One of our customers supplies hotels with service equipment and maintains it. They want a self-driving robot that takes room service and parcels from the desk to guests' doors, lifts included, 3,000 a year. It needs two separate compartments, so one trip serves two rooms and nobody gets at the other guest's order: one for a 350 x 280 x 280 mm box, one for 350 x 280 x 200 mm, 15 kg in all, split evenly. Guests use a touch screen. Each compartment has a powered door that opens within 4 seconds, stays inside the robot's footprint, never presses on a hand with more than 75 N, and can be opened by hand if it's dead. A spilt 0.3 litre drink must stay inside.

Hotel lifts are small, so keep it under 480 mm wide, 550 mm long and 1,100 mm high, let it turn on the spot inside a 700 mm circle, and stay under 60 kg empty. It should do 1 m/s on the level and run 8 hours on a charge. Fully loaded it has to climb a 10 degree ramp, and stay put there if the power fails. It'll meet 40 mm lift gaps and 15 mm thresholds. Staff must be able to push a stopped or dead robot out of the way. Their dock has two contacts on its centre line, 99 and 129 mm above the floor. The emergency stop must meet IEC 60947-5-5.

We're a sheet-metal and assembly shop. There's no press line, so no press tools for sheet parts, and nobody on the line can shim or hand-fit things until they run true. The customer's technicians work in hotel corridors: they need to change the battery with the robot standing on its wheels.

The designer's answer:

**What the ramp and the lift ask**

I set 53 kg empty, so 68 kg loaded. On 10 degrees the slope pulls with 68 x 9.81 x sin 10 = 116 N. With about 20 N of rolling resistance the robot needs 136 N, or 68 N at each of two driven wheels. The lift sets the footprint.

**Two compartments in one footprint**

Side by side, two 280 mm boxes take 560 mm, over the width limit. One behind the other they take at least 560 mm, over the length. So the compartments are stacked, the taller one on top. Their openings are 320 mm wide, 315 and 235 mm high. The body is 420 x 490 x 1,000 mm, with a 10.1 inch screen tilted 7 degrees in its top.

**Doors that share one zone**

A one-piece hinged door would sweep at least 200 mm into the corridor, so both doors slide vertically. The upper one is 358 mm tall. Raised by 300 mm it would reach 1,243 mm, so it opens downward. The lower one opens upward, because the base is in its way below. The upper door runs 14 mm outside the lower one. The price is that only one can be open at a time.

A lip across each opening stands 25 mm above the compartment's floor and keeps a spill in, with 293 and 213 mm clear over it. The upper door travels 300 mm, down to the level of its lip. The lower travels 250 mm.

A belt at one side only would rack the door: 52 N over some 380 mm between rails is 20 N m on carriages 120 mm apart. Instead an 8 mm cross shaft drives a belt at each side, and each side has a 12 mm ball rail. A worm gear motor at 100 rpm turns 26-tooth pulleys of 3 mm pitch, 78 mm a turn, so 130 mm/s. Its 1 N m gives 80 N at the 12.4 mm pitch radius, and a current limit holds that to 52 N. Safety edges over the sill and under the cap reverse a door at 15 N. A hand on the lower compartment's lip can miss the sill's edge, so a door that stalls short of its end reverses too.

The worm holds a door shut. A clutch that slips at 2 N m, or 160 N at the belts, lets staff push a dead one open.

**Six wheels on an uneven floor**

Driven wheels at mid-length make the turning circle 2 x (224 + 70) = 588 mm. With the axle 150 mm off centre it would be about 850 mm. Four 65 mm twin-wheel casters carry the ends.

Six rigid wheels would leave the driven pair hanging at the foot of the ramp, by 192 x 160 / 352 x tan 10 = 15 mm. So each driven wheel is sprung, with 19 mm of droop and 18 mm of bump, enough travel for a 15 mm threshold too.

A trailing arm is the usual answer. With a 100 mm arm pivoted at axle height, 68 N of thrust changes the tyre load by 68 x 85 / 100 = 58 N, up one way and down the other. I use a vertical 15 mm ball rail instead, where thrust leaves the load alone. The rail's aluminium column stands on the chassis over a round pin and a diamond pin, which set the wheel's toe without shims.

The spring has 2 N/mm and is compressed from 122 to 73 mm, so 98 N. With about 45 N of wheel and slider, each tyre bears 143 N.

**Wheel torque and brakes**

68 N at 85 mm radius is 5.8 N m. A geared motor inboard of the wheel would have only 75 mm before it met the battery's bridge, so each wheel is a gearless hub motor: 6 N m rated, 15 N m peak, 169 rpm, or 1.5 m/s. The rated margin is only 3%, and no ramp length is given.

Two 6003 bearings carry each wheel on a 17 mm C45 axle with a 10 mm bore for the leads. If one wheel takes half the loaded robot, 334 N at 45 mm from the clamp is 15 N m, about 36 MPa.

Parking needs 116 / 2 x 0.085 = 4.9 N m a wheel. Spring-applied brakes of 8 N m close without power. A button on the head lifts them straight from the battery, so staff can push the robot. If the pack has shut itself off, a small reserve battery on the chassis takes over.

**Base and cabinet**

The chassis is 4 mm S235 steel, the datum for casters, struts, battery and the power and drive boards. Four aluminium pillars carry a 3 mm aluminium deck, and steel posts on top carry the cabinet. Between deck and cabinet the lidar looks out of a 31 mm slit.

The door uprights are aluminium extrusions with a step for each door's rail, so the section itself sets the rails' spacing. Floor and shelf are 2 mm steel, the roof 2 mm aluminium, and a U-shaped 1.5 mm aluminium brace ties floor, shelf and uprights together.

With no press line, sheet parts are laser cut and, where needed, bent. At 3,000 a year moulds pay for the covers: ABS for doors, skins and liners, PC-ABS for the skirt and top, which take the knocks. Walls are mostly 3 mm, with draft on the deep ones. Hub covers number 12,000 a year, so they are die-cast in A380 and turned only where rim, bearing and seal fit.

**Power, stop and leads**

A 25.6 V, 20 Ah iron-phosphate pack holds 512 Wh. At an estimated mean of 50 W, 8 hours take 400 Wh. Two nickel-plated copper contacts at 99 and 129 mm meet the dock.

The stop button is a standard 22 mm latching type with two contacts. One opens the drive relay; the other lets the wheel brakes close.

The looms between the ends are tied on the bridge over the battery, away from the tyres, and moulded arches cover the wheels. One trunk rises through the middle of the deck, crosses in the collar and climbs beside the compartments. Computers, lidar, sensors, rails, belts, brakes and gear motors are bought.

**Building it and opening it again**

Casters and struts go onto the chassis first, then both batteries, boards and deck. The cabinet frame is built outward from its shelf and bolted on from under the chassis. Liners, door frame, roof, doors, skins and top follow, and the skirt ends come last.

To change the battery, two screws in the sides free the skirt at the sensor end. The pack is unplugged, its front stop unscrewed, and it slides out under the lidar.

**Check against the brief**

- Boxes: met; 293 and 213 mm clear height over the lips for 280 and 200 mm.
- Payload 15 kg, 7.5 kg in each: to be tested on floor and shelf.
- Separate access: missed; about 145 N opens the upper door, whose weight helps to slip the clutch. Latches and slot covers that only staff can open, even without power, must be added. The slots for the staff's handle also take any other thin hook, and through the lower one a wire, though no hand, can reach into its compartment.
- Door time: met by calculation; 250 / 130 + 50 / 40 = 3.2 s with a slow last 50 mm.
- Door force: 52 N by the current limit, plus about 15 N of the upper door's own weight on its way down, so 67 N once stalled. Motor and worm run on, though, and the clutch passes 160 N: that blow must be worked out, and the doors slowed if it tops 75 N; to be tested, also with a hand on the lower lip.
- Dead door opened by hand: to be tested; it takes about 145 N down on the upper door and 175 N up on the lower, and the smooth doors give hands no grip. So each has a slot of 50 x 6 mm, 20 mm above its lower edge, for a hooked handle of 3 mm steel that only staff carry, still to be drawn. Higher up, the handle on the lower door would meet the upper one.
- Doors inside the footprint: met, by 3 mm at the skirt's foot.
- Spill: met by calculation; the seal is to be tested. A lip of 3.5 mm would hold about 320 x 385 x 3.5 mm = 0.4 litres on the level, but only 0.01 when climbing the ramp, where the drink runs to the door. The 25 mm lip holds 320 x 25 x 25 / (2 x tan 10) = 0.57 litres there.
- Size 420 x 490 x 1,000 mm, circle 588 mm, mass 53 kg: met.
- Speed: met, 1.5 m/s available.
- Lifts: a radio is aboard; the buyer must name the lifts it has to call.
- Eight hours: not shown. The pack allows 512 / 8 = 64 W, but driving at 1 m/s takes up to 46 + 6 + 20 = 72 W for electronics, brakes and rolling. The day's driving must be worked out, or the pack grow; to be tested.
- Ramp: the brakes suffice, 8 N m for 4.9; the motors' heating at 5.8 N m must be worked out for the longest ramp, to be asked of the buyer. The tyres need a friction of 68 / 142 = 0.48 to climb and 0.41 to park. Wet tile may not give that; to be tested. A hard, smooth tread would slip sooner, so the tyres are natural rubber of 50 Shore A with 24 cross grooves, 3 mm wide and 2.5 mm deep. That tread wears faster, and the test settles its final rubber.
- Gap of 40 mm: a caster sinks 7 mm; to be tested at speed. From a standstill it takes about 190 x 20 / 25.6 = 148 N, or a friction of 0.52, to climb out; larger wheels must ease that.
- Threshold of 15 mm: missed from a standstill, since the leading casters would need about 300 N. At 0.4 m/s the robot carries 5.4 J against about 3 J of lift and a still unknown loss at the edge, so the drive program must learn to back off and take thresholds at a run; to be tested.
- Pushing it clear: met by calculation; about 20 N rolls it on the level, brakes lifted. With the main pack alone the brakes would stay shut once it has shut itself off, until a charger is plugged in. Then a reserve of nine CR2 lithium cells, 27 V and 0.8 Ah, feeds the release. It lifts one brake after the other, at no more than (17 + 3) / 24 = 0.83 A with the first one held, where the cells may give 1 A, and holds both at 6 / 24 = 0.25 A for 0.8 / 0.25 = 3 hours. It sits behind the door end's skirt and is changed every five years.
- Dock heights and battery change: met.
- Stop standard: not shown; the order must name IEC 60947-5-5, which the parts list doesn't.
- No press tools: met.
- No shimming: met for the wheels; to be tested for the door rails, which only their screws hold in line. If they bind, the uprights need a ledge beside each rail.

The weakest point is sideways stability, which is missed. At worst the casters trail inward and touch the floor 110 mm from the middle, so 53 x 9.81 x 0.11 = 57 N m, a push of under 60 N at the top, can tip the empty robot. The base must grow to 478 mm and ride on fixed omni wheels 200 mm from the middle instead of casters: 53 x 9.81 x 0.2 = 104 N m. The turning circle grows to 627 mm. Still to be worked out are the chassis, skirt and side panels at that width, the mounts of the omni wheels, and a wheel that takes gap and threshold; the model that follows has none of this and stands on casters.

Next:

1. Work out the wider base and its omni wheels.
2. Push-test the new base, empty and loaded, and retest gap and threshold.
3. Release waits for all of this, the threshold run and the latches included.

design.py (build123d, millimetres) builds the pieces and their assembly, and ends with product, the parts list, where each made piece names the folder of its shop programs. Its other words: bodies: what moves as one, the first standing still; joins: how the copies of a body hold; joints: a tree, each at 0 in the pose drawn; stops: copies that meet at the end of a range; couples: gears, screws, belts and cables; rolls: how it runs on the floor; springs: their two ends; cables: drawn only; order: each copy with the way it comes from, and how far; show: about six seconds of the product at work; along: threaded on before the wire is fixed; carries: the load of its use; yearly: how many are made in a year; spec: the ratings, loads, sizes and flows of such a product; drives: what moves each axis; tools: tool points with their payload. Part 1 of 4:

FILE: design.py
"""Two-compartment hotel delivery robot: differential drive, two sliding doors, screen in the top."""

import functools
import math

from build123d import *


# ---------------------------------------------------------------- Plan: every outline is drawn about the same four corner centres
CX, CY = 140, 175
R_CABINET, R_SKIRT, BEAD = 67, 69, 1
WALL, SEAM, TAPE, DRAFT = 3, 0.5, 0.1, 0.6
SLOPE = math.tan(math.radians(DRAFT))
COVE, SHUT_OFF = WALL / 2, 5  # the radius of inside corners between moulded walls, and the lean of edges on which a mould shuts
SIDE_X, FACE_Y, SKIRT_Y = CX + R_CABINET, CY + R_CABINET, CY + R_SKIRT

# ---------------------------------------------------------------- Heights
SKIRT_Z, SKIRT_TOP, COLLAR_Z, COLLAR_TOP, SILL_Z = 30, 217, 248, 274, 281
SILL_FOOT, SILL_TOP, CAP_Z, RIM_Z, CREST_Z = COLLAR_TOP + 0.3, COLLAR_TOP + 0.3 + WALL, 925, 975, 1000
CHASSIS_Z, CHASSIS_T, DECK_Z, DECK_T = 82, 4, 210, 3
CHASSIS_TOP, DECK_TOP = CHASSIS_Z + CHASSIS_T, DECK_Z + DECK_T
SHEET, BEND_R = 2, 2
FLOOR_TOP, SHELF_TOP, ROOF_TOP = 282, 615, 952
FLOOR_Z, SHELF_Z, ROOF_Z = FLOOR_TOP - SHEET, SHELF_TOP - SHEET, ROOF_TOP - SHEET

# ---------------------------------------------------------------- Skirt and collar
SEAM_Y, SEAM_RAKE, SLIT_END_R = 80, 20, 16
LAMP_Z, LAMP_H, LAMP_X, LAMP_RAKE, LAMP_END, LENS_T, LEDGE = 170, 22, 79, 14, 184, 1.4, 3
LENS_PLAY, LENS_GATE_ROOM = 0.2, 0.6  # the wider seam under a lens takes what is left of its gate
LAMP_BOARD, LAMP_BOARD_AT, LAMP_HOLES = (84, 36), (136, 219, 161), [(-26, -12), (26, -12)]
CREASE_ENDS, CREASE_FADE, CREASE_DEPTH = ((42, 105), (103, 197)), 135, 2
STOP_Z, STOP_WELL_D, STOP_WELL_DEPTH, STOP_LIP, STOP_HOLE = 159, 56, 24, 2.5, 22.3
SONAR, SONAR_PITCH, SKIRT_SONAR_Z, COLLAR_SONAR_X, COLLAR_SONAR_TURN = (48, 18, 14), 27, 200, 146, 7
RANGER, RANGER_Y, RANGER_Z = (14, 18, 8), 120, 47
BEZEL, BEZEL_Z, BEZEL_TURN, ROCKER_X, JACK_X = (44, 20), 49, 24, -7.5, 9.5
CONTACT, CONTACT_ZS = (31, 17, 8), (99, 129)
CONTACT_PITCH, CONTACT_THREAD, CONTACT_SEAT_Y, LUG_T, LUG_RISE, LUG_LENGTH = 22, 5.8, SKIRT_Y + 1 - CONTACT[2], 0.8, 5.6, 8
SKIRT_TONGUES, SKIRT_SCREW_Y, SKIRT_SCREW_Z, SKIRT_SEAT_X, CHASSIS_TAB_X = (-60, 60), 140, 102, 207.3, 205.2
PANEL_TABS, PANEL_TAB_X, TAB_T, CHANNEL_TOP = (-70, 70), 197, 2.8, 192
PANEL_TAB_Z = DECK_Z - TAB_T / 2 - 0.05
CHASSIS_EDGE_X = CHASSIS_TAB_X - 2 * CHASSIS_T - 1
SEAM_RIB_PLAY, FOOT_RIB, FOOT_RIB_Z = 0.3, (126, 1.8, 7), 36  # the foot rib ends short of the driver's way to the tabs
COLLAR_WELLS, WELL_D, WELL_SLOT = [(x, y) for x in (-130, 130) for y in (-150, 0, 160)], 13.5, (6.5, 4.8)
TOP_FLANGE = 17  # of a skirt end, under the lidar's slit
RISER, TRUNK, TRUNK_D, UPSTAND = (0, 20), (177, 20), 24, 6  # the trunk rises through deck and collar in the middle, and through floor and roof at the side
DECK_TIES, TIE_SLOT, TIE_PITCH = [(side * 180, -45) for side in (-1, 1)], (3.5, 6), 14  # pairs of slots for cable ties

# ---------------------------------------------------------------- Doors and compartments
DOOR_EDGE_Y, SHOULDER, DOOR_BOSS_X = -177.5, (182, 196), 127
HANDLE_SLOT, HANDLE_RISE = (50, 6), 20  # for the staff's handle, so low that it stays under the upper door when the lower one rises
DOORS = {
    "upper": dict(r=R_CABINET, z=(585, 943), travel=-300, bracket_r=57, spine_x=197, rail_y=-94, fingers=(636, 883), carriages=(650, 770), clamp=885, slot=(320, 915), motor_x=60),
    "lower": dict(r=53, z=(285, 592), travel=250, bracket_r=44, spine_x=185.5, rail_y=-155, fingers=(438, 559), carriages=(440, 560), clamp=600, slot=(420, 915), motor_x=-60),
}
FRAME_R, FRAME_WALL, FRAME_SCREWS, FRAME_SCREW_Z, TONGUE_X = 40, 3.5, (-90, -30, 30, 90), 598, 75
FRAME_SPRUE_D, FRAME_SPRUE_Z = 6, 604
OPENING_W, DEPTH, LINER_WALL, MOUTH_Y = 320, 409, 3, -196  # the liners clear the frame's corners by 2.6 and the uprights by 1.7
LIP_T, LIP_GAP, LIP_Y, MOUTH_SEAL = 2, 1.5, MOUTH_Y + 8, (6, 2.5)  # the frame's lips inside the liners' mouths
SPILL_LIP = 25  # above the liner's floor, across the foot of each opening
EDGE_T, EDGE_R, SILL_EDGE_R, CAP_EDGE_R, CAP_EDGE_LEG, EDGE_LEAD = 5, R_CABINET - 0.4, 43, 58, 8, (156, 280)  # the safety edges
COMPARTMENTS = {"upper": (SHELF_TOP, 315), "lower": (FLOOR_TOP, 235)}
LINER_DRAFT, LINER_BOSS_X, LINER_BOSS_Z, BACK_FLANGE_Y, STUB_Y, STUB_D = 0.52, 90, 19, 205, 206.5, 6

# ---------------------------------------------------------------- Sensor face and top
RECESS_X, RECESS_TOP, RECESS_DROP, RECESS_DEPTH, RECESS_END = 113, 934, 19, 17, 440
TONGUE_W, TONGUE_TOP, PANEL_EDGE_Y = 236, 938, 176
APERTURES, SPEAKER_X, SPEAKER_Z, SPEAKER_Y, SPEAKER_EARS = (-27, -2, 27), 75, 767, 219, 31
BUTTON_X, BUTTON_Z = -84, 950
SKIN_LIP_X, SKIN_SCREW_Y, CAP_SCREWS, SKIN_SCREW_Z, PANEL_LIP_Y, PANEL_SCREW_X = 200, 5, (-150, 145), 939, 235, 129
CARRIER_Z, CARRIER_H, CARRIER_WEB_Y, TAIL_Y, CARRIER_SCREW_Y, GROOVE = 600, 540, -44, -24, -33, 2.9
CARRIER_SCREWS, SKIN_RIBS, RIB_ROOM = [CARRIER_Z + z for z in (-250, -70, 70, 250)], [CARRIER_Z + 90 * (k - 2.5) for k in range(6)], 0.7
ROOF_FLANGES = [(-160, -140), (-45, 165)]  # the gap lets a key reach the idler plates
SCREEN_TILT, BACK_TILT, CREST_Y, CREST_R, HUMP_X, RUN_OUT, RUN_OUT_R, BLEND_YS = 7, 10, 55, 250, 137, 1.5, 100, (-180, 200)
GLASS, PANEL, SCREEN_Y = (262, 160, 2), (232, 144, 6), -57
CAP_WELLS, CAP_WELL_Z, CAP_SEAT_X = [(x, SCREEN_Y + y) for x in (-124, 124) for y in (-55, 55)], ROOF_TOP + WALL, SIDE_X - 2.4
MIC_Y, MIC_Z, MIC_RING, MIC_BOARD_D, MIC_HOLES = 135, 974, 30, 76, [(-16, 0), (16, 0)]

# ---------------------------------------------------------------- Running gear
TRACK, TYRE_D, TYRE_W = 340, 170, 45
TREAD_GROOVES, TREAD_GROOVE = 24, (3, 2.5)  # across the tyre, width and depth
AXLE_Z = TYRE_D / 2
RIM_D, RIM_BORE, RIM_W, COVER_T, COVER_PCD, COVER_SCREWS = 134, 118, 36, 4.5, 126, 6
AXLE_D, AXLE_FLATS, AXLE_BORE, AXLE_END, AXLE_SHOULDER, COLLAR_D, SEAT_Z, LEAD_Z = 17, 14, 10, -70, -33.5, 22, 9.5, -14
HUB_BEARING, HUB_SEAL, STATOR_D, STACK, SLOTS, POLES = (17, 35, 10), (17, 28, 5), 111, 22, 27, 30
HUB_SEAT = HUB_BEARING[1] - 0.02  # N7 for the turning outer ring of a 6003
HUB_FLOAT, STATOR_SEAT_Z, SHOULDER_D, RIM_STEP = 1.2, 2, 24, 4
HUB_NOSE, NOSE_FLATS, BRAKE_D, BRAKE_BACK, BRAKE_DISC, BRAKE_DISC_Z = 29, 36, 84, -45, (70, 3), -28.5
GATE_FLAT_X = RIM_D / 2 - 0.8
# Each wheel slides plumb on a ball rail, so neither thrust nor braking changes the load on its tyre
STRUT_X, GUIDE_X, DROOP, BUMP = 112.5, 105, 19, 18
STRUT_RAIL, STRUT_RAIL_Z, STRUT_RAIL_PITCH = (15, 15, 110), 142, 60  # HGR15T
STRUT_CARRIAGE, STRUT_CARRIAGE_Z, STRUT_CARRIAGE_PITCH = (34, 61.4, 28), 140, 26  # HGH15
SLIDER, SLIDER_ZS, SADDLE, SADDLE_PITCH = (40, 10), (57, 174), (25, 50, 23), 34
COLUMN, COLUMN_TOP, COLUMN_PITCH, COLUMN_THREAD, DOWEL, DOWEL_PITCH = (20, 40), DECK_Z - 10, 20, 15, (5, 16), 28
DOWEL_PRESS, DOWEL_SLIP, DOWEL_FLOOR = 4.98, 5.03, CHASSIS_Z + DOWEL[1] + 1  # tight in the column, free in the chassis
DIAMOND, DIAMOND_LAND = (3.5, CHASSIS_T + 1), 1.5  # the diamond pin's head: across its relief, high, and the width of its lands
SLIDER_Y, STRUT_RAIL_Y = -(AXLE_FLATS + SLIDER[1]) / 2, -AXLE_FLATS / 2 - SLIDER[1] - STRUT_CARRIAGE[2]
COLUMN_Y = STRUT_RAIL_Y - COLUMN[1] / 2
BUFFER_D, BUFFER_STUD, DROOP_BUFFER_H, BUMP_BUFFER_Y, PERCH_T, KEEPER_W = 20, 12, 15, -10, 3, 40
PERCH_Z = CHASSIS_TOP + DROOP_BUFFER_H + DROOP
PERCH_BEND_R = 2 * PERCH_T  # inside, to suit S355
SPRING_Y, SPRING_D, SPRING_WIRE, SPRING_COILS, SPRING_FREE, SEAT_T, SEAT_PILOT = 50, 36, 2.8, 8.5, 122, 2, 6
SPRING_Z = PERCH_Z + PERCH_T + SEAT_T
SPRING_FITTED = COLUMN_TOP - SEAT_T - SPRING_Z
ARCH_X, ARCH_R, ARCH_WALL, ARCH_SCREW = 139, 97, 2, (130, 79)
CASTER_X, CASTER_D, CASTER_TRAIL, CASTER_PITCH, CASTER_PLATE_T = 130, 65, 20, 46, 3
CASTERS = [(side * CASTER_X, y) for side in (-1, 1) for y in (-172, 180)]  # as far out as they can swivel

# ---------------------------------------------------------------- Base
POST_X, POST_Y, POST_D, PILLAR_BORE, SPIGOT_D, SPIGOTS, POST_THREAD = 180, 118, 20, 10, 14, (3, 6), 21
BATTERY, BATTERY_Y, BATTERY_STOP, BATTERY_STOP_SCREWS, FELT = (140, 260, 84), 70, (120, 26, 3), [(-45, 17), (45, 17)], (20, 120, 3)
BRIDGE_X, BRIDGE_YS, BRIDGE_TOP, BRIDGE_NOTCH = 73, (-59, 126), CHASSIS_TOP + BATTERY[2] + FELT[2] + SHEET, 82
BRIDGE_TIES, LOOP_TIE = [(x, y) for x in (-28, 0, 28) for y in (-50, 70)], (100, 135)  # for the looms on its top, and the wheels' leads on its walls
BATTERY_SOCKETS = {"power": ((-55, 126), (17, 9)), "data": ((55, 150), (11, 6))}  # x and z in its end, and size
RESERVE, RESERVE_AT = (32, 80, 30), (-CASTER_X, -185)  # between the heads of a caster's screws
LIDAR_Y, LIDAR_Z, LIDAR_D, LIDAR_PITCH, LIDAR_EAR_X, LIDAR_EAR_Y = 190, 178, 62, 44, 54, 18
VOLTS, WHEEL_AMPS, BOARD_T, STANDOFF_H = 25.6, 13, 1.6, 10  # a wheel driver limits its battery current to 13 A
POWER_BOARD, POWER_BOARD_Y, POWER_POSTS = (190, 80), -185, [(-42, -9), (42, -9), (0, 35)]  # more posts behind fuse and plugs
RESISTOR, RESISTOR_AT, RESISTOR_HOLES = (16, 50, 16), (0, -110), [(11, -20), (-11, 20)]
DRIVER_BOARD, DRIVER_AT = (96, 88), (133, 174)
RACK, RACK_Y, RACK_Z, RACK_GATE, RACK_SCREWS = (326, 84), -116, 162, (98, 196), [(x, -100) for x in (-150, -60, 60, 150)]  # the computer panel
CONTROL_BOARD, CONTROL_BOARD_X = (100, 76), 105
DOOR_BOARD, DOOR_BOARD_Y = (100, 60), 110
COMPUTER, COMPUTER_X, HEAD_COMPUTER, HEAD_COMPUTER_Y = (90, 80, 28), -107, (110, 76, 16), 10

# ---------------------------------------------------------------- Sockets: x and y on their board, angle, family, pins. On one board, sockets that take the same plug have the same pins
SOCKET_HEIGHT = {"XT60": 16, "XT30": 10, "GMSTB": 16, "VH": 11, "XH": 7, "PH": 6, "PH side": 3}
SOCKETS = {
    "Power board": {
        "battery": (-52, -31, 0, "XT60", 2), "left drive": (24, -28, 90, "XT30", 2), "right drive": (36, -28, 90, "XT30", 2), "resistor": (53, -33, 0, "GMSTB", 2), "doors": (61, -14, 0, "VH", 2),
        "stop": (90, -14, 90, "XH", 4), "main switch": (90, 4, 90, "XH", 3), "jack": (74, 33, 0, "VH", 3), "dock": (12, 32, 0, "VH", 4), "head": (15, 9, 0, "XH", 2),
        "computer": (-88, -23, 90, "XH", 2), "controller": (-88, 0, 90, "XH", 11), "lidar": (-88, 23, 90, "XH", 2),
        "left brake": (-80, -34, 0, "PH", 2), "right brake": (-70, -34, 0, "PH", 2), "release": (-78, -25, 0, "PH", 3), "reserve": (-67, -17, 0, "PH", 4),
    },
    "Wheel driver": {"supply": (0, 38, 0, "XT30", 2), "phases": (0, 18, 0, "GMSTB", 3), "encoder": (43, 10, 90, "PH", 8), "CAN": (-43, 10, 90, "PH", 5)},
    "Control board": {
        "supply": (-24, 32, 0, "PH", 11), "battery": (-2, 32, 0, "PH", 4), "sensor end": (13, 32, 0, "PH", 4), "collar": (28, 32, 0, "PH", 4),
        "doors": (44, 19, 90, "PH", 5), "lamp 3": (44, 6, 90, "PH", 2), "lamp 4": (44, -4, 90, "PH", 2), "right side": (44, -17, 90, "PH", 4),
        "left drive": (-30, -32, 0, "PH", 5), "right drive": (-13, -32, 0, "PH", 5), "door end": (3, -32, 0, "PH", 4), "lamp 1": (17, -32, 0, "PH", 2), "lamp 2": (29, -32, 0, "PH", 2),
        "computer": (-44, 12, 90, "PH", 3), "left side": (-44, -12, 90, "PH", 4),
    },
    "Door board": {
        "supply": (30, -23, 0, "VH", 2), "CAN": (15, -24, 0, "PH", 5), "upper motor": (26, 24, 0, "XH", 6), "lower motor": (-26, 24, 0, "XH", 6), "upper edge": (7, 24, 0, "PH", 2), "lower edge": (-7, 24, 0, "PH", 2),
        "limit 1": (44, 15, 90, "PH", 3), "limit 2": (44, 5, 90, "PH", 3), "limit 3": (44, -5, 90, "PH", 3), "limit 4": (44, -15, 90, "PH", 3),
    },
    "Lamp board": {"supply": (0, -12, 0, "PH side", 2)},
    "Microphone board": {"audio": (0, 14, 0, "PH", 7)},
}

# ---------------------------------------------------------------- Cabinet frame and door drives
POST_FACE_X, WEB_T, PORTS, REAR_POST, REAR_SECTION = 168, 4.5, [(176, -94), (177, -45)], (177, 160), (18, 20)
BEARER_W, BEARER_T, BEARER_EYE = 30, 10, 34
BEARER_Z = FLOOR_Z - BEARER_T
BRACE_T, BRACE_ZS, BRACE_SCREW_X, BRACE_WINDOW = 1.5, (CARRIER_SCREWS[0] - 20, CARRIER_SCREWS[1] + 20), 60, 120
RAIL, RAIL_PITCH, CARRIAGE, CARRIAGE_PITCH, STOP_D, STOP_H = (12, 8), 25, (27, 45, 13), 20, 10, 1.8
BELT_OFFSET, BELT_PITCH, BELT_W, BELT_T, PULLEY_TEETH, BELT_TEETH, SHAFT_Z, SHAFT_D = 31, 3, 6, 1.2, 26, 265, 555, 8
SHAFT_SEAT = 15.99  # N7 for an F688
PITCH_R = PULLEY_TEETH * BELT_PITCH / 2 / math.pi
PULLEY_R = PITCH_R - 0.38
IDLER_Z = SHAFT_Z + (BELT_TEETH - PULLEY_TEETH) * BELT_PITCH / 2
IDLER_T, IDLER_H, IDLER_SLOTS, LEAD_WAY_Z, LEAD_WAY_D = 3, 10.8, [(-6.5, 26), (6.5, 26)], 580, 12
CLAMP_SCREW_X, CLAMP_SCREW_Y, CLAMP_Z = 7, 12, 5.4
GEARBOX_W, MOTOR_HOLES, MOTOR_FOOT_X, MOTOR_STUDS = 30, [(-14, -12), (14, -12), (-14, 22), (14, 22)], 17, (-14, 14)
MOTOR_SET_X = GEARBOX_W / 2 + 4
SHELF_SCREW_Z, SHELF_THREAD, CAMERA, CAMERA_SCREW_X, CAMERA_FOOT_Y = 599, 11, (80, 18, 20), 30, 188

# ---------------------------------------------------------------- Fasteners
CLEAR = {3: 3.4, 4: 4.5, 5: 5.5, 6: 6.6, 8: 9}
PITCH = {3: 0.5, 4: 0.7, 5: 0.8, 6: 1, 8: 1.25}
STANDOFF_D, CLINCH_D = 4.2, 5.4  # holes for self-clinching M3 standoffs and M4 nuts
PILOT = 2.3  # for 2.9 tapping screws
BIG_WASHER = (23, 8.4, 4)  # DIN 6340

X, Y, Z = Vector(1, 0, 0), Vector(0, 1, 0), Vector(0, 0, 1)
ADD, CUT, KEEP = Mode.ADD, Mode.SUBTRACT, Mode.INTERSECT
SIDES, HANDS = (-1, 1), {-1: "left", 1: "right"}
LOW = (Align.CENTER, Align.CENTER, Align.MIN)


# ================================================================ Sketches and features that many pieces share
def sin(degrees):
    return math.sin(math.radians(degrees))


def cos(degrees):
    return math.cos(math.radians(degrees))


def tan(degrees):
    return math.tan(math.radians(degrees))


def at_x(x):
    """Sketch plane with (y, z), looking from +x."""
    return Plane.YZ.offset(x)


def at_y(y):
    """Sketch plane with (x, z), looking from -y."""
    return Plane.XZ.offset(-y)


def at_z(z):
    return Plane.XY.offset(z)


def grid(width, length, x=0, y=0):
    """The four corners of a hole pattern."""
    return [(x + i * width / 2, y + j * length / 2) for i in SIDES for j in SIDES]


def ring(radius, count, start=0):
    return [(radius * cos(start + k * 360 / count), radius * sin(start + k * 360 / count)) for k in range(count)]


def board_holes(size, x=0, y=0):
    return grid(size[0] - 10, size[1] - 10, x, y)


def outline(plane, points, radius=0):
    """A polygon; a third number rounds that corner, radius rounds all the others."""
    corners = [p[:2] for p in points]
    if sum(a[0] * b[1] - a[1] * b[0] for a, b in zip(corners, corners[1:] + corners[:1])) < 0:
        corners.reverse()
    with BuildSketch(plane) as sketch:
        Polygon(*corners, align=None)
        for point in points:
            if r := point[2] if len(point) > 2 else radius:
                fillet(sketch.vertices().sort_by_distance(point[:2])[0], r)
    return sketch.sketch


def both_sides(points):
    """The right half of an outline, and its mirror image."""
    return [*points, *[(-p[0], *p[1:]) for p in reversed(points)]]


def oblong(plane, width, height, radius=0, centres=((0, 0),)):
    with BuildSketch(plane) as sketch:
        with Locations(*centres):
            if radius:
                RectangleRounded(width, height, radius)
            else:
                Rectangle(width, height)
    return sketch.sketch


def discs(plane, diameter, centres=((0, 0),), bore=0):
    with BuildSketch(plane) as sketch:
        with Locations(*centres):
            Circle(diameter / 2)
            if bore:
                Circle(bore / 2, mode=CUT)
    return sketch.sketch


def slots(plane, length, width, centres, angle=0):
    with BuildSketch(plane) as sketch:
        with Locations(*centres):
            SlotOverall(length, width, rotation=angle)
    return sketch.sketch


def plan(radius, z):
    """The robot's rounded outline with that corner radius."""
    return oblong(at_z(z), 2 * (CX + radius), 2 * (CY + radius), radius)


def folded(plane, points, thickness=SHEET, radius=BEND_R):
    """The section of bent sheet whose middle runs through the points."""
    line = [Vector(*p) for p in points]
    ways = [(b - a).normalized() for a, b in zip(line, line[1:])]
    sides = {1: [], -1: []}
    for point, before, after in zip(line, ways[:1] + ways, ways + ways[-1:]):
        mitre = Z.cross(before + after) / (1 + before.dot(after)) * thickness / 2
        turn = before.cross(after).Z
        for side, corners in sides.items():
            corner = point + mitre * side
            corners.append((corner.X, corner.Y, 0 if abs(turn) < 1e-9 else radius + thickness * (turn * side < 0)))
    return outline(plane, sides[1] + sides[-1][::-1])


def block(xs, ys, zs, mode=ADD):
    """A box between two values on each axis."""
    with Locations((sum(xs) / 2, sum(ys) / 2, sum(zs) / 2)):
        Box(abs(xs[1] - xs[0]), abs(ys[1] - ys[0]), abs(zs[1] - zs[0]), mode=mode)


def turned(points, mode=ADD):
    """Revolves (radius, z) about z."""
    revolve(outline(Plane.XZ, points), Axis.Z, mode=mode)


def drill(plane, diameter, centres, depth):
    """Holes into the material behind the plane."""
    extrude(discs(plane, diameter, centres), -depth, mode=CUT)


def tap(plane, size, centres, depth):
    """Blind threads behind the plane, with the core hole three pitches deeper."""
    drill(plane, size, centres, depth)
    drill(plane, size - PITCH[size], centres, depth + 3 * PITCH[size])


def at(point, up=Z, along=None):
    """A place whose z points up, and whose x points along."""
    return Location(Plane(origin=point, x_dir=along or (Y if abs(Vector(up).X) > 0.9 else X), z_dir=up))


# ================================================================ Skirt
@functools.cache
def skirt_body(inset, low=SKIRT_Z):
    """A skirt end as one solid, inset from its skin; sides and top open toward the robot's middle by their draft."""
    r, face, top = R_SKIRT - inset, SKIRT_Y - inset, SKIRT_TOP - inset
    half = CX + r - 1
    with BuildPart() as body:
        extrude(outline(at_z(low), both_sides([(half + CY * SLOPE, 0), (half - r * SLOPE, -face, r)])), top + 10 - low)
        split(bisect_by=Plane((0, -SKIRT_Y, top), z_dir=(0, -SLOPE, 1)), keep=Keep.BOTTOM)
        fillet([e for e in body.faces().sort_by(Axis.Z)[-1].edges() if e.center().Y < -1], max(5 - inset, 1))
    return body.part


def skirt_opening():
    """The opening in a skirt end's top; its sides lean out toward the seam."""
    r = R_SKIRT - TOP_FLANGE
    half, lean = CX + r - 1, tan(SHUT_OFF)
    return outline(at_z(DECK_Z), both_sides([(half + CY * lean, 0), (half - r * lean, -CY - r, r)]))


def seam_y(z):
    return SEAM_Y + (z - SKIRT_Z) * tan(SEAM_RAKE)


def lamp_outline(side, inset, y):
    low, high, start = LAMP_Z - LAMP_H / 2 + inset, LAMP_Z + LAMP_H / 2 - inset, LAMP_X + 1.8 * inset
    return outline(at_y(y), [(side * start, low, 1.5), (side * 220, low), (side * 220, high), (side * (start + LAMP_RAKE * (high - low) / LAMP_H), high, 4)])


def lamp_screws(side):
    return [(side * LAMP_BOARD_AT[0] + x, LAMP_BOARD_AT[2] + z) for x, z in LAMP_HOLES]


def ranger_window(x, y):
    return oblong(at_x(x), RANGER[0] + 2 * TAPE, RANGER[1] + 2 * TAPE, 2 + TAPE, [(y, RANGER_Z)])


def skirt_screw_seat(side, diameter):
    """Each end of the skirt comes off after two screws in its sides, with the robot on the floor."""
    return discs(at_x(side * SKIRT_SEAT_X), diameter, [(-SKIRT_SCREW_Y, SKIRT_SCREW_Z)])


def screw_tab(root, screw):
    """A drafted tab from a wall to its screw, slotted open at the tip; it is TAB_T thick at the near edge of the screw's head."""
    plane = Plane(root, Vector(screw) - Vector(root), Z)
    reach = (Vector(screw) - Vector(root)).length
    extrude(oblong(Plane(root, plane.y_dir, plane.x_dir), 16, TAB_T + 2 * (reach - 4) * SLOPE), reach + 6, taper=DRAFT)
    half = CLEAR[4] / 2
    extrude(outline(plane, [(reach - half, -half, 2), (reach + 8, -half - 0.3), (reach + 8, half + 0.3), (reach - half, half, 2)]), TAB_T, both=True, mode=CUT)


@functools.cache
def skirt_end():
    """What both ends of the skirt share; drawn facing -y."""
    inner_y = WALL - SKIRT_Y
    with BuildPart() as bead:
        add(skirt_body(-BEAD))
        split(bisect_by=at_z(SKIRT_Z + 5), keep=Keep.BOTTOM)
    with BuildPart() as rebates:
        for side in SIDES:
            extrude(lamp_outline(side, 0, -LAMP_END), 70)
        add(skirt_body(LENS_T + TAPE), mode=CUT)
    with BuildPart() as bosses:
        for side in SIDES:
            extrude(discs(at_y(-LAMP_BOARD_AT[1]), 6, lamp_screws(side)), 30, taper=-DRAFT)
        add(skirt_body(1.5), mode=KEEP)
        for side in SIDES:
            extrude(discs(at_y(-LAMP_BOARD_AT[1]), PILOT, lamp_screws(side)), 30, taper=0.5, mode=CUT)
    with BuildPart() as skirt:
        add(skirt_body(0))
        add(bead.part)
        add(skirt_body(WALL, low=SKIRT_Z - 1), mode=CUT)
        extrude(skirt_opening(), COLLAR_Z - DECK_Z, mode=CUT)
        extrude(outline(at_x(0), [(-seam_y(0), 0), (10, 0), (10, COLLAR_Z), (-seam_y(COLLAR_Z), COLLAR_Z)]), 220, both=True, mode=CUT)
        add(rebates.part, mode=CUT)
        add(bosses.part)
        for side in SIDES:
            extrude(lamp_outline(side, LEDGE, -LAMP_END - 2 * LEDGE), 70, mode=CUT)
            extrude(ranger_window(side * (CX + R_SKIRT), -RANGER_Y), 6, both=True, mode=CUT)
            # The crease runs along the lamp's tip and fades below and above it; the wall follows it
            for way, tip_x, (x, z) in zip(SIDES, (LAMP_X - 1, LAMP_X + LAMP_RAKE), CREASE_ENDS):
                level = LAMP_Z + way * (LAMP_H / 2 + 1)
                facet = Face(Wire.make_polygon([(side * tip_x, CREASE_DEPTH - SKIRT_Y, level), (side * x, -SKIRT_Y - 0.1, z), (side * CREASE_FADE, -SKIRT_Y - 0.1, level)]))
                extrude(facet, WALL, dir=Y)
                extrude(facet, WALL, dir=-Y, mode=CUT)
            # A ledge under the deck's edge holds the top in
            block((side * 40, side * 120), (inner_y - 1, inner_y + 5), (DECK_Z - 2.4, DECK_Z - 0.4))
            extrude(skirt_screw_seat(side, 8.2), WALL, dir=side * X, mode=CUT)
            extrude(skirt_screw_seat(side, CLEAR[4]), WALL, both=True, mode=CUT)
        # Tongues that slide under the chassis
        extrude(oblong(at_y(inner_y - 0.5), 40, TAB_T, centres=[(x, CHASSIS_Z - TAB_T / 2) for x in SKIRT_TONGUES]), -16, taper=3)
    return skirt.part


def bezel_place():
    return Pos(CX - 1, -CY, BEZEL_Z) * Rot(0, 0, BEZEL_TURN) * at((0, -R_SKIRT, 0), -Y)


def make_door_end_skirt():
    floor = STOP_WELL_DEPTH - SKIRT_Y
    centre = bezel_place().position
    with BuildPart() as skirt:
        add(skirt_end())
        extrude(discs(at_y(1 - SKIRT_Y), STOP_WELL_D + 2 * WALL - 1, [(0, STOP_Z)]), -(STOP_WELL_DEPTH + WALL - 1), taper=5)
        fillet(skirt.edges(Select.NEW), COVE)
        fillet(skirt.edges().filter_by_position(Axis.Y, floor + WALL - 0.1, floor + WALL + 0.1).filter_by(GeomType.CIRCLE).sort_by(SortBy.RADIUS)[-1], COVE + WALL)
        extrude(discs(at_y(-SKIRT_Y), STOP_WELL_D, [(0, STOP_Z)]), -STOP_WELL_DEPTH, taper=5, mode=CUT)
        fillet(skirt.edges(Select.LAST).sort_by(Axis.Y)[-1], COVE)
        fillet(skirt.edges().filter_by(GeomType.CIRCLE).filter_by(lambda e: abs(e.radius - STOP_WELL_D / 2) < 0.01), STOP_LIP)
        drill(at_y(floor), STOP_HOLE, [(0, STOP_Z)], WALL)
        extrude(oblong(at_y(-SKIRT_Y), SONAR[0] + 2 * TAPE, SONAR[1] + 2 * TAPE, 6 + TAPE, [(0, SKIRT_SONAR_Z)]), -WALL, mode=CUT)
        extrude(oblong(at_y(-SKIRT_Y - 1), BEZEL[0] - 7, BEZEL[1] - 4, 4, [(centre.X - 1.2, BEZEL_Z)]), -35, mode=CUT)
    return skirt.part


def make_sensor_end_skirt():
    with BuildPart() as skirt:
        add(skirt_end())
        for z in CONTACT_ZS:
            extrude(oblong(at_y(WALL - CONTACT_SEAT_Y), CONTACT[0] + 5, CONTACT[1] + 5, 4, [(0, z)]), CONTACT[2], taper=-1)
            fillet(skirt.edges(Select.NEW), COVE)
            extrude(oblong(at_y(-CONTACT_SEAT_Y), CONTACT[0] + 0.4, CONTACT[1] + 0.4, 2.2, [(0, z)]), CONTACT[2], taper=-1, mode=CUT)
            drill(at_y(-CONTACT_SEAT_Y), CLEAR[3], [(side * CONTACT_PITCH / 2, z) for side in SIDES], WALL)
            extrude(oblong(at_y(-CONTACT_SEAT_Y), 9, 12.4, 2, [(0, z + 1.8)]), -WALL, mode=CUT)  # the cable's lug lies on the copper itself
    return skirt.part


def make_side_panel():
    """Closes the skirt and the slit in the middle of a side; drawn at +x."""
    outer, top = CX + R_SKIRT - 0.3, COLLAR_Z - SEAM
    inner = outer - WALL

    def shape(x, grow, low, high):
        return outline(at_x(x), both_sides([(seam_y(low) + grow, low), (seam_y(high) + grow, high)]))

    # At each end of the slit the edge blends into the collar's underside
    foot, neck = [seam_y(z) - 2 * SEAM for z in (SKIRT_Z, top - 2)]
    tip = neck + 0.8 * SLIT_END_R
    with BuildPart() as panel:
        extrude(outline(at_x(inner), both_sides([(foot, SKIRT_Z), (neck, top - 2, SLIT_END_R), (tip, top - 2), (tip, top)])), WALL, dir=X, taper=2)
        extrude(shape(outer, -2 * SEAM - 0.2, SKIRT_Z + 0.2, SKIRT_Z + 5), BEAD, dir=X, taper=2)
        # A rib along each seam stops on the chassis and keeps the panel off the wheel; its lip lies behind the end of the skirt
        for side in SIDES:
            low, high = RANGER_Z + 15, DECK_Z - 5
            rib = ((FOOT_RIB_Z, -3), (FOOT_RIB_Z, -1), (high + 2, -1), (high + 2, -3))
            extrude(outline(at_x(inner), [(side * (seam_y(z) + grow), z) for z, grow in rib]), CHASSIS_EDGE_X + SEAM_RIB_PLAY - inner, taper=DRAFT)
            extrude(outline(at_x(inner - 0.7), [(side * (seam_y(z) + grow), z) for z, grow in ((low, -2), (low, 6), (high, 6), (high, -2))]), -2)
        extrude(oblong(at_x(inner), *FOOT_RIB[:2], centres=[(0, FOOT_RIB_Z)]), -FOOT_RIB[2], taper=DRAFT)
        for y in PANEL_TABS:  # under the deck, screwed from below past the tyre
            screw_tab((inner + 0.5, y, PANEL_TAB_Z), (PANEL_TAB_X, y, PANEL_TAB_Z))
        for side in SIDES:  # two ribs hold the range sensor's lead away from the wheel
            block((inner - 2.8, inner), (side * 1.3, side * 2.9), (RANGER_Z + 15, CHANNEL_TOP))
        extrude(ranger_window(outer, 0), -WALL, mode=CUT)
    return panel.part


def make_right_lens():
    with BuildPart() as lens:
        extrude(lamp_outline(1, LENS_PLAY, -LAMP_END - LENS_PLAY), 70)
        split(bisect_by=at_z(LAMP_Z - LAMP_H / 2 + LENS_GATE_ROOM), keep=Keep.TOP)
        add(skirt_body(0), mode=KEEP)
        add(skirt_body(LENS_T), mode=CUT)
    return lens.part


def make_left_lens():
    with BuildPart() as lens:
        add(mirror(make_right_lens(), Plane.YZ, mode=Mode.PRIVATE))
    return lens.part


def make_switch_bezel():
    """Follows the skirt's corner and gives the main switch and the charge jack a flat seat; z points out."""
    def corner(radius):
        return discs(at_y(BEZEL[1]), 2 * radius, [(0, -R_SKIRT)])

    with BuildPart() as bezel:
        extrude(oblong(at_z(-8), *BEZEL, 7), 10)
        extrude(corner(R_SKIRT + 1.4), 2 * BEZEL[1], mode=KEEP)
        extrude(corner(R_SKIRT + TAPE), 2 * BEZEL[1], mode=CUT)
        with BuildPart():
            extrude(oblong(at_z(-3.6), BEZEL[0] - 9.2, BEZEL[1] - 5.2, 3), 6, taper=-1)
            extrude(corner(R_SKIRT + 1), 2 * BEZEL[1], mode=KEEP)
        extrude(oblong(at_z(-2), BEZEL[0] - 12, BEZEL[1] - 8, 1.5), 5, taper=-1, mode=CUT)
        extrude(oblong(at_z(-2), 13.6, 8.6, centres=[(ROCKER_X, 0)]), -2, mode=CUT)
        drill(at_z(-2), 8.2, [(JACK_X, 0)], 2)
    return bezel.part


def contact_holes():
    """Two hold it in the skirt; the middle one takes the lug."""
    return [(k * CONTACT_PITCH / 2, 0) for k in (-1, 0, 1)]


def make_charging_contact():
    with BuildPart() as contact:
        extrude(oblong(Plane.XY, *CONTACT[:2], 2), CONTACT[2])
        for diameter, depth in ((3, CONTACT_THREAD), (3 - PITCH[3], CONTACT_THREAD + 0.8)):
            drill(Plane.XY, diameter, contact_holes(), -depth)
    return contact.part


def make_ring_lug():
    """Its barrel stands square to the ring, over +y."""
    with BuildPart() as lug:
        extrude(discs(Plane.XY, 7), LUG_T)
        block((-1.7, 1.7), (0, LUG_RISE), (0, LUG_T))
        extrude(discs(Plane.XY, 3.6, [(0, LUG_RISE)]), LUG_LENGTH)
        drill(at_z(LUG_T), 3.2, [(0, 0)], LUG_T)
    return lug.part


def collar_sonar_windows():
    """Sketches on a plane outside the sensor face."""
    z = COLLAR_Z + WALL + SONAR[1] / 2 + TAPE
    return [oblong(at_y(FACE_Y + 5), SONAR[0] + (2 if x else 2 * TAPE), SONAR[1] + 2 * TAPE, 6, [(x, z)]) for x in (-COLLAR_SONAR_X, 0, COLLAR_SONAR_X)]


def make_collar():
    """The tray over the lidar slit."""
    height, floor = COLLAR_TOP - COLLAR_Z, COLLAR_Z + WALL
    ways = ((POST_D + 1, grid(2 * POST_X, 2 * POST_Y)), (TRUNK_D, [RISER]))
    with BuildPart() as collar:
        extrude(plan(R_CABINET, COLLAR_TOP), -height, taper=1)
        fillet(collar.faces().sort_by(Axis.Z)[0].edges(), 2)
        extrude(plan(R_CABINET - WALL, COLLAR_TOP), WALL - height, taper=1, mode=CUT)
        # Wells up to the studs of the cabinet's floor, and ways for posts and trunk, whose upstands keep spills in the tray
        extrude(discs(at_z(floor), WELL_D + 5, COLLAR_WELLS), FLOOR_Z - floor, taper=1)
        extrude(discs(at_z(COLLAR_Z), WELL_D, COLLAR_WELLS), FLOOR_Z - WALL - COLLAR_Z, taper=1, mode=CUT)
        for x, y in COLLAR_WELLS:  # slots that point at the middle, toward which the tray shrinks
            extrude(slots(at_z(FLOOR_Z), *WELL_SLOT, [(x, y)], math.degrees(math.atan2(y, x))), -WALL, mode=CUT)
        for diameter, centres in ways:
            extrude(discs(at_z(floor), diameter + 4, centres), UPSTAND, taper=1)
        fillet(collar.edges().filter_by_position(Axis.Z, floor - 0.1, floor + 0.1), COVE)
        for diameter, centres in ways:
            extrude(discs(at_z(floor), diameter, centres), UPSTAND, taper=-1, mode=CUT)
            drill(at_z(floor), diameter, centres, WALL)
        for window in collar_sonar_windows():
            extrude(window, 19, mode=CUT)
    return collar.part


# ================================================================ Doors and their frame
def door(name, edge):
    """A shell that wraps both corners, inside that outline, with ribs and four bosses for inserts."""
    size = DOORS[name]
    r, (low, high) = size["r"], size["z"]
    inner_y, seat_y = WALL - CY - r, -CY - size["bracket_r"] - SHEET
    bosses = [(side * DOOR_BOSS_X, z) for side in SIDES for z in size["fingers"]]
    with BuildPart() as shell:
        extrude(plan(r, low), high - low)
        extrude(plan(r - WALL, low), high - low, mode=CUT)
        extrude(outline(at_y(DOOR_EDGE_Y), edge), R_CABINET + 1, mode=KEEP)
        # Ribs and bosses
        extrude(oblong(at_y(inner_y), 220, 1.8, centres=[(0, low + (high - low) * k / 6) for k in (1, 3, 5)]), -2.8)
        extrude(oblong(at_y(inner_y), 1.8, high - low - 30, centres=[(x, (low + high) / 2) for x in (-55, 55)]), -2.8)
        extrude(discs(at_y(inner_y), 8, bosses), inner_y - seat_y, taper=1)
        extrude(discs(at_y(seat_y), 4, bosses), 5, mode=CUT)
        extrude(oblong(at_y(-CY - r), *HANDLE_SLOT, 2, [(0, low + HANDLE_RISE)]), -WALL, mode=CUT)  # for the staff's handle
    return shell.part


def make_upper_door():
    low, high = DOORS["upper"]["z"]
    return door("upper", both_sides([(SIDE_X + 1, low - 1), (SIDE_X + 1, CAP_Z - 1), (SHOULDER[1] - SEAM, CAP_Z - 1, 4), (SHOULDER[0] - SEAM, high, 4)]))


def make_lower_door():
    low, high = DOORS["lower"]["z"]
    return door("lower", both_sides([(SIDE_X, low - 1), (SIDE_X, high + 1)]))


def opening(name, y, grow):
    floor, height = COMPARTMENTS[name]
    return oblong(at_y(y), OPENING_W + 2 * grow, height + 2 * grow, 10 + grow, [(0, floor + LINER_WALL + LIP_GAP + LIP_T + height / 2)])


def sill_plane(z):
    """Rises by the draft from that height at the sill's front edge."""
    return Plane((0, -FACE_Y, z), X, (0, -SLOPE, 1))


def make_door_frame():
    """Both openings, the four slots of the door brackets, and the sill, which carries the lower safety edge."""
    top, face, sill = ROOF_Z - SEAM, -CY - FRAME_R, SILL_TOP
    jamb = CX + FRAME_R - FRAME_WALL
    with BuildPart() as ledge:
        extrude(plan(R_CABINET, COLLAR_TOP), 10)
        split(bisect_by=sill_plane(sill), keep=Keep.BOTTOM)
        split(bisect_by=sill_plane(SILL_FOOT), keep=Keep.TOP)
    with BuildPart() as lips:
        for name in COMPARTMENTS:
            extrude(opening(name, face, LIP_T), face - LIP_Y, taper=DRAFT)
        extrude(plan(FRAME_R - 1, SILL_Z), top - SILL_Z, mode=KEEP)
    with BuildPart() as mouths:  # each leaves a lip across its foot, which keeps a spilt drink in on the ramp
        for name, (floor, _) in COMPARTMENTS.items():
            extrude(opening(name, face, 0), face - LIP_Y, taper=DRAFT)
            block((-OPENING_W / 2, OPENING_W / 2), (LIP_Y - LIP_T, LIP_Y + 1), (floor, floor + LINER_WALL + SPILL_LIP), CUT)
    with BuildPart() as frame:
        extrude(plan(FRAME_R, sill - 1), top - sill + 1)
        add(ledge.part)
        extrude(plan(FRAME_R - FRAME_WALL, COLLAR_TOP), top - COLLAR_TOP, mode=CUT)
        block((-SIDE_X - 1, SIDE_X + 1), (-CY - 0.5, FACE_Y + 1), (COLLAR_Z, ROOF_TOP), CUT)
        for side in SIDES:
            block((side * jamb, side * SIDE_X), (-CY - 0.5, 2.5 - CY), (sill - 2, CAP_Z - SEAM))
        # Where the sill and both bars stand on the face
        roots = [(0, face, sill), *[(side * (CX + FRAME_R), -CY - 0.5, SHELF_TOP) for side in SIDES]]
        fillet([min(frame.edges(), key=lambda e: e.distance_to(root)) for root in roots], COVE)
        for side in SIDES:
            # A rib behind the inner bar; the outer bar's groove holds the edges of carrier and skin
            for start, end in ((190.5, 192.5), (SIDE_X - WALL - SHEET - 1.4, SIDE_X - WALL - SHEET - 0.2)):
                block((side * start, side * end), (2.5 - CY, 2.5 - CY + GROOVE), (SILL_Z + 5, CAP_Z - 6))
            block((side * (SIDE_X - WALL / 2 + 0.2), side * SIDE_X), (2.5 - CY, 2.5 - CY + GROOVE), (sill - 2, CAP_Z - SEAM))
            for size in DOORS.values():
                low, high = size["slot"]
                extrude(oblong(at_y(2.5 - CY), 5, high - low, 2, [(side * (size["spine_x"] + SHEET / 2), (low + high) / 2)]), WALL, mode=CUT)
        add(lips.part)
        fillet(frame.edges(Select.NEW), COVE / 2)
        add(mouths.part, mode=CUT)
        extrude(oblong(at_y(face), 30, 7, centres=[(side * TONGUE_X, top + 3) for side in SIDES]), -FRAME_WALL)
        drill(at_y(face), CLEAR[4], [(x, FRAME_SCREW_Z) for x in FRAME_SCREWS], FRAME_WALL)
        drill(at_y(face), 3, [EDGE_LEAD], 10)
        drill(at_y(face), FRAME_SPRUE_D, [(0, FRAME_SPRUE_Z)], FRAME_WALL)  # where the sprue stood
    return frame.part


def mouth_seal(name):
    """Round the frame's lip, drawn at its free thickness: the liner squeezes it by a third, and the spill lip then holds 0.57 litres on the ramp."""
    width, thickness = MOUTH_SEAL
    y = MOUTH_Y + 1
    lip = LIP_T - (y + CY + FRAME_R) * SLOPE
    with BuildPart() as seal:
        extrude(opening(name, y, lip + thickness), -width)
        extrude(opening(name, y, lip), -width, mode=CUT)
    return seal.part


def make_upper_seal():
    return mouth_seal("upper")


def make_lower_seal():
    return mouth_seal("lower")


def make_lower_safety_edge():
    """Covers the sill under both doors and round both corners, so that whatever a falling door meets there is pressed onto it; a hand on the spill lip may not be."""
    with BuildPart() as edge:
        extrude(plan(EDGE_R, COLLAR_TOP), 3 * EDGE_T)
        extrude(plan(SILL_EDGE_R, COLLAR_TOP), 3 * EDGE_T, mode=CUT)
        split(bisect_by=at_y(-CY - 1), keep=Keep.TOP)
        split(bisect_by=sill_plane(SILL_TOP + TAPE), keep=Keep.TOP)
        split(bisect_by=sill_plane(SILL_TOP + EDGE_T), keep=Keep.BOTTOM)
    return edge.part


def lintel(rise):
    """The line over the shut upper door and its shoulders, that much further out."""
    shift, top = rise / 2, DOORS["upper"]["z"][1] + 1
    return outline(at_y(-CY), both_sides([(SIDE_X + 1, CAP_Z - 2), (SIDE_X + 1, CAP_Z + rise), (SHOULDER[1] + shift, CAP_Z + rise), (SHOULDER[0] + shift, top + rise, 5 + rise)]))


def lintel_end():
    """The cap's edge steps up to the lintel here, on a lean."""
    low, high, front = CAP_Z - 1, CAP_Z + EDGE_T, -FACE_Y - 40
    return outline(at_x(0), [(-CY, high), ((high - low) * tan(SHUT_OFF) - CY, low), (front, low), (front, high)])


def make_upper_safety_edge():
    """Forms the cap's edge over the whole upper door, so that whatever the rising door meets is pressed onto it; its leg sticks behind the cap's wall."""
    with BuildPart() as leg:
        extrude(lintel(EDGE_T + CAP_EDGE_LEG), R_CABINET)
        extrude(plan(R_CABINET - WALL - TAPE, CAP_Z - 1), RIM_Z - CAP_Z, taper=DRAFT, mode=KEEP)
    with BuildPart() as edge:
        extrude(lintel(EDGE_T - TAPE), R_CABINET)
        extrude(plan(EDGE_R, CAP_Z - 1), RIM_Z - CAP_Z, mode=KEEP)
        add(leg.part)
        extrude(plan(CAP_EDGE_R, CAP_Z - 1), RIM_Z - CAP_Z, mode=CUT)
        extrude(lintel(0), R_CABINET, mode=CUT)
        split(bisect_by=at_y(-CY - SEAM), keep=Keep.TOP)
    return edge.part


def liner_body(name, grow, mouth=MOUTH_Y):
    """A compartment's room, grown by a wall: the floor lies level, sides and ceiling take the draft."""
    floor, height = COMPARTMENTS[name]
    back = DEPTH - CY - FRAME_R

    def section(y):
        lean = (back - y) * tan(LINER_DRAFT)
        high = height + 2 * lean
        return oblong(at_y(y), OPENING_W + 2 * (lean + grow), high + 2 * grow, 10 + lean + grow, [(0, floor + LINER_WALL + high / 2)])

    with BuildPart() as body:
        loft([section(mouth), section(back + grow)], ruled=True)
        fillet(body.faces().sort_by(Axis.Y)[-1].edges(), 5 + grow)
    return body.part


def liner_bosses(name):
    return [(side * LINER_BOSS_X, COMPARTMENTS[name][0] + LINER_BOSS_Z) for side in SIDES]


def liner_sprue(name):
    floor, height = COMPARTMENTS[name]
    return 0, floor + height / 2


def liner(name):
    with BuildPart() as tub:
        add(liner_body(name, LINER_WALL))
        extrude(discs(at_y(BACK_FLANGE_Y), 7, liner_bosses(name)), 10, taper=-1)
        extrude(discs(at_y(STUB_Y), STUB_D, [liner_sprue(name)]), 11, taper=-1.5)  # the sprue's stub stays on the back
        add(liner_body(name, 0, MOUTH_Y - 1), mode=CUT)
        extrude(discs(at_y(BACK_FLANGE_Y), 2.8, liner_bosses(name)), 8.5, mode=CUT)
    return tub.part


def make_upper_liner():
    return liner("upper")


def make_lower_liner():
    return liner("lower")

# ================================================================ Skins
def make_right_skin():
    """From the door frame to the sensor panel; it lies on its carrier in front, and behind its ribs stop on the brace and both uprights when it is pushed."""
    low, high, inner = COLLAR_TOP + SEAM, CAP_Z - SEAM, SIDE_X - WALL
    front, rear = CARRIER_WEB_Y + 12, REAR_POST[1]
    with BuildPart() as skin:
        block((inner, SIDE_X), (3 - CY + GROOVE, PANEL_EDGE_Y - SEAM), (low, high))
        # A tongue in the door frame, lips under the cap, in the collar and behind the sensor panel, and ribs
        block((inner, inner + WALL / 2), (3 - CY, 3 - CY + GROOVE), (low, high))
        block((inner - 2.8, inner), (PANEL_EDGE_Y - 3, PANEL_EDGE_Y - SEAM), (low + 20, high - 30))
        block((inner - 2.8, inner - 0.5), (PANEL_EDGE_Y - 3, PANEL_EDGE_Y + 4), (low + 20, high - 30))
        block((inner - 2, inner), (-160, 165), (high - 2.5, high))
        block((SKIN_LIP_X, SKIN_LIP_X + WALL), (-160, 165), (high - 2.5, ROOF_Z - 3))
        block((inner - 2.8, inner), (-160, 165), (low, low + 2.5))
        block((inner - 2.8, inner - 0.4), (-160, 165), (low - 5, low))
        extrude(oblong(at_x(inner), rear - front, 1.9, centres=[((front + rear) / 2, z) for z in SKIN_RIBS]), -9, taper=DRAFT)
        for z in SKIN_RIBS:
            seat = rail_face("upper") + SHEET + BRACE_T * (z < BRACE_ZS[1])
            extrude(oblong(at_x(inner), 16, 1.9, centres=[(front, z), (rear, z)]), seat + RIB_ROOM - inner, taper=DRAFT)
        extrude(oblong(at_x(inner), 1.8, 580, centres=[(y, CARRIER_Z) for y in (-10, 110)]), -2.8)
        drill(at_x(SKIN_LIP_X + WALL), CLEAR[4], [(y, SKIN_SCREW_Z) for y in (SKIN_SCREW_Y, *CAP_SCREWS)], WALL)
        extrude(discs(at_x(SKIN_LIP_X + WALL), 9, [(SKIN_SCREW_Y, SKIN_SCREW_Z)]), -1.6, mode=CUT)
    return skin.part


def make_left_skin():
    with BuildPart() as skin:
        add(mirror(make_right_skin(), Plane.YZ, mode=Mode.PRIVATE))
    return skin.part


def make_skin_carrier():
    """Reaches from the upright over the door drives, and keeps skin and frame bar off them; z = 0 is its middle, so one shape serves both sides."""
    plate, foot = SIDE_X - WALL - SHEET / 2, rail_face("upper") + SHEET / 2
    with BuildPart() as carrier:
        extrude(folded(Plane.XY, [(plate, 3 - CY), (plate, CARRIER_WEB_Y), (foot, CARRIER_WEB_Y), (foot, TAIL_Y)]), CARRIER_H / 2, both=True)
        extrude(oblong(at_y(TAIL_Y), 20, 56, 3, [(foot - 2, 0)]), TAIL_Y - CARRIER_WEB_Y + SHEET, mode=CUT)  # way for a limit switch's lead
        extrude(oblong(at_x(plate), 70, 60, 8, [(-125, z - CARRIER_Z) for z in SKIN_RIBS]), SHEET, both=True, mode=CUT)
        extrude(discs(at_x(plate), 20, [(belt_y("upper"), side * (SHAFT_Z - CARRIER_Z)) for side in SIDES]), SHEET, both=True, mode=CUT)
        extrude(discs(at_x(foot), CLEAR[4], [(CARRIER_SCREW_Y, z - CARRIER_Z) for z in CARRIER_SCREWS]), SHEET, both=True, mode=CUT)
    return carrier.part


def recess(grow):
    """The long hollow of the sensor face, deepest under the camera's brow, grown by a wall."""
    def section(share, wider=0):
        """At that share of the depth."""
        more = grow / 2 + wider
        half, top, bottom = RECESS_X - 10 * share + more, RECESS_TOP - RECESS_DROP * share + more, 400 - wider
        return oblong(at_y(FACE_Y - grow - RECESS_DEPTH * share), 2 * half, top - bottom, 18 - 8 * share + more, [(0, (top + bottom) / 2)])

    floor = Plane((0, FACE_Y - grow, RECESS_END), z_dir=(0, RECESS_TOP - RECESS_DROP - RECESS_END, RECESS_DEPTH - 0.2))
    with BuildPart() as body:
        loft([section(0 if grow else -0.3), section(1)], ruled=True)
        if grow == WALL:  # its back blends into the panel's
            extrude(section(0, 2), -1)
            fillet(body.faces().filter_by(Plane.XZ).sort_by(Axis.Y)[1].inner_wires()[0].edges(), COVE)
        split(bisect_by=floor, keep=Keep.TOP)
        if not grow:
            fillet(body.faces().sort_by(Axis.Y)[0].edges(), COVE)
    return body.part


def brow_place():
    """The middle of the brow's outer face; z looks down and out."""
    return at((0, FACE_Y - RECESS_DEPTH / 2, RECESS_TOP - RECESS_DROP / 2), Vector(0, RECESS_DROP, -RECESS_DEPTH))


def speaker_screws():
    return [(side * SPEAKER_X, SPEAKER_Z + way * SPEAKER_EARS) for side in SIDES for way in SIDES]


def make_sensor_panel():
    """Wraps both corners, as the doors do at the other end."""
    low, high, inner = COLLAR_TOP + SEAM, CAP_Z - SEAM, FACE_Y - WALL
    tongue = TONGUE_W / 2 - SEAM
    speakers = [(side * SPEAKER_X, SPEAKER_Z) for side in SIDES]
    grille = [(x + u, z + v) for x, z in speakers for k in range(5) for u, v in ring(5.2 * k, 6 * k or 1)]
    screws = [(side * PANEL_SCREW_X, SKIN_SCREW_Z) for side in SIDES]
    with BuildPart() as panel:
        extrude(plan(R_CABINET, low), TONGUE_TOP - low)
        extrude(plan(R_CABINET - WALL, low), TONGUE_TOP - low, mode=CUT)
        extrude(outline(at_y(PANEL_EDGE_Y), both_sides([(SIDE_X + 1, low - 1), (SIDE_X + 1, high), (tongue, high), (tongue, TONGUE_TOP - SEAM, 11.5)])), -R_CABINET, mode=KEEP)
        add(recess(WALL))
        # Seats for the speakers, lips under the cap and in the collar
        extrude(discs(at_y(SPEAKER_Y), 50, speakers), -15, taper=-1)
        extrude(discs(at_y(SPEAKER_Y), 46.4, speakers), -15, taper=1, mode=CUT)
        add(recess(WALL))
        extrude(discs(at_y(SPEAKER_Y), 6, speaker_screws()), -12, taper=-1)
        extrude(discs(at_y(SPEAKER_Y), PILOT, speaker_screws()), -8.2, mode=CUT)
        add(recess(0), mode=CUT)
        for side in SIDES:
            block((side * 120, side * 138), (inner - 2, inner), (high - 2.5, high))
            block((side * 120, side * 138), (PANEL_LIP_Y, PANEL_LIP_Y + WALL), (high - 2.5, ROOF_Z - 3))
        block((-130, 130), (inner - 2.8, inner), (low, low + 2.5))
        block((-130, 130), (inner - 2.8, inner - 0.4), (low - 4.5, low))
        extrude(discs(at_y(FACE_Y), CLEAR[4], screws), 8, mode=CUT)
        extrude(discs(at_y(PANEL_LIP_Y + WALL), 9, screws), 1.6, mode=CUT)
        extrude(discs(at_y(FACE_Y), 2.2, grille), RECESS_DEPTH + WALL, mode=CUT)
        with BuildSketch(at_y(FACE_Y)):
            with Locations(*[(x, RECESS_TOP - RECESS_DROP / 2) for x in APERTURES]):
                Ellipse(6, 4)
        extrude(amount=RECESS_DEPTH + WALL, mode=CUT)
    return panel.part


def make_camera_window():
    with BuildPart() as window:
        extrude(oblong(Plane.XY, CAMERA[0], CAMERA[1], 2), 1)
    return window.part


# ================================================================ Top
def screen_plane(depth=0):
    """The ramp in which the screen lies, at the screen's middle."""
    y, z = CREST_Y - CREST_R * sin(SCREEN_TILT), CREST_Z - CREST_R * (1 - cos(SCREEN_TILT))
    return Plane((0, SCREEN_Y, z - (y - SCREEN_Y) * tan(SCREEN_TILT)), X, (0, -sin(SCREEN_TILT), cos(SCREEN_TILT))).offset(-depth)


def hump(inset):
    """The screen's ramp, which runs out to the front rim, the crest and the back slope, with hollow flanks."""
    centre = screen_plane().from_local_coords((0, -GLASS[1] / 2 - 4, RUN_OUT_R))
    knee = [centre + Vector(0, sin(a), -cos(a)) * RUN_OUT_R for a in (RUN_OUT, (RUN_OUT + SCREEN_TILT) / 2, SCREEN_TILT)]
    way = Vector(0, cos(RUN_OUT), sin(RUN_OUT))
    start = knee[0] - way * 100
    crest = [Vector(0, CREST_Y + CREST_R * sin(a), CREST_Z - CREST_R * (1 - cos(a))) for a in (-SCREEN_TILT, 0, BACK_TILT)]
    with BuildLine() as path:
        Line(start, knee[0])
        ThreePointArc(*knee)
        Line(knee[2], crest[0])
        ThreePointArc(*crest)
        Line(crest[2], crest[2] + Vector(0, cos(BACK_TILT), -sin(BACK_TILT)) * 135)
    with BuildSketch(Plane(start, X, -way)) as section:
        with BuildLine():
            top, foot = (HUMP_X - inset / 2, -inset), (HUMP_X + 50, -30 - inset)
            Line((0, -inset), top)
            RadiusArc(top, foot, -90)
            Polyline(foot, (foot[0], -45), (0, -45))
            mirror(about=Plane.YZ)
        make_face()
        if inset == WALL:
            fillet([section.vertices().sort_by_distance((side * top[0], top[1]))[0] for side in SIDES], 2 * COVE)
    with BuildPart() as body:
        sweep(section.sketch, path.wire())
        extrude(plan(R_CABINET - 6, RIM_Z - inset - 1), 40, mode=KEEP)
    return body.part


def cap_body(inset, low=CAP_Z):
    with BuildPart() as body:
        extrude(plan(R_CABINET - inset, low), RIM_Z - inset - low, taper=DRAFT)
        fillet(body.faces().sort_by(Axis.Z)[-1].edges(), max(2.5 - inset, 1))
        add(hump(inset))
    return body.part


def cap_outside():
    """The feet of the hump's flanks blend into the top, as far as the flanks stand high enough for it."""
    whole, zone = cap_body(0), ((-HUMP_X - 50, HUMP_X + 50), BLEND_YS, (RIM_Z - 1, CREST_Z + 1))
    with BuildPart() as middle:
        add(whole)
        block(*zone, KEEP)
        fillet(middle.edges().filter_by_position(Axis.Z, RIM_Z - 0.01, RIM_Z + 0.01).filter_by(GeomType.LINE, reverse=True), 2 * COVE)
    with BuildPart() as body:
        add(whole)
        block(*zone, CUT)
        add(middle.part)
    return body.part


def button_hole():
    return discs(at_y(FACE_Y + 5), 12.2, [(BUTTON_X, BUTTON_Z)])


def cap_screw_seats(side):
    """The cap is screwed from outside, so that it and the skins come off whatever the doors do."""
    return discs(at_x(side * CAP_SEAT_X), 8.2, [(y, SKIN_SCREW_Z) for y in CAP_SCREWS])
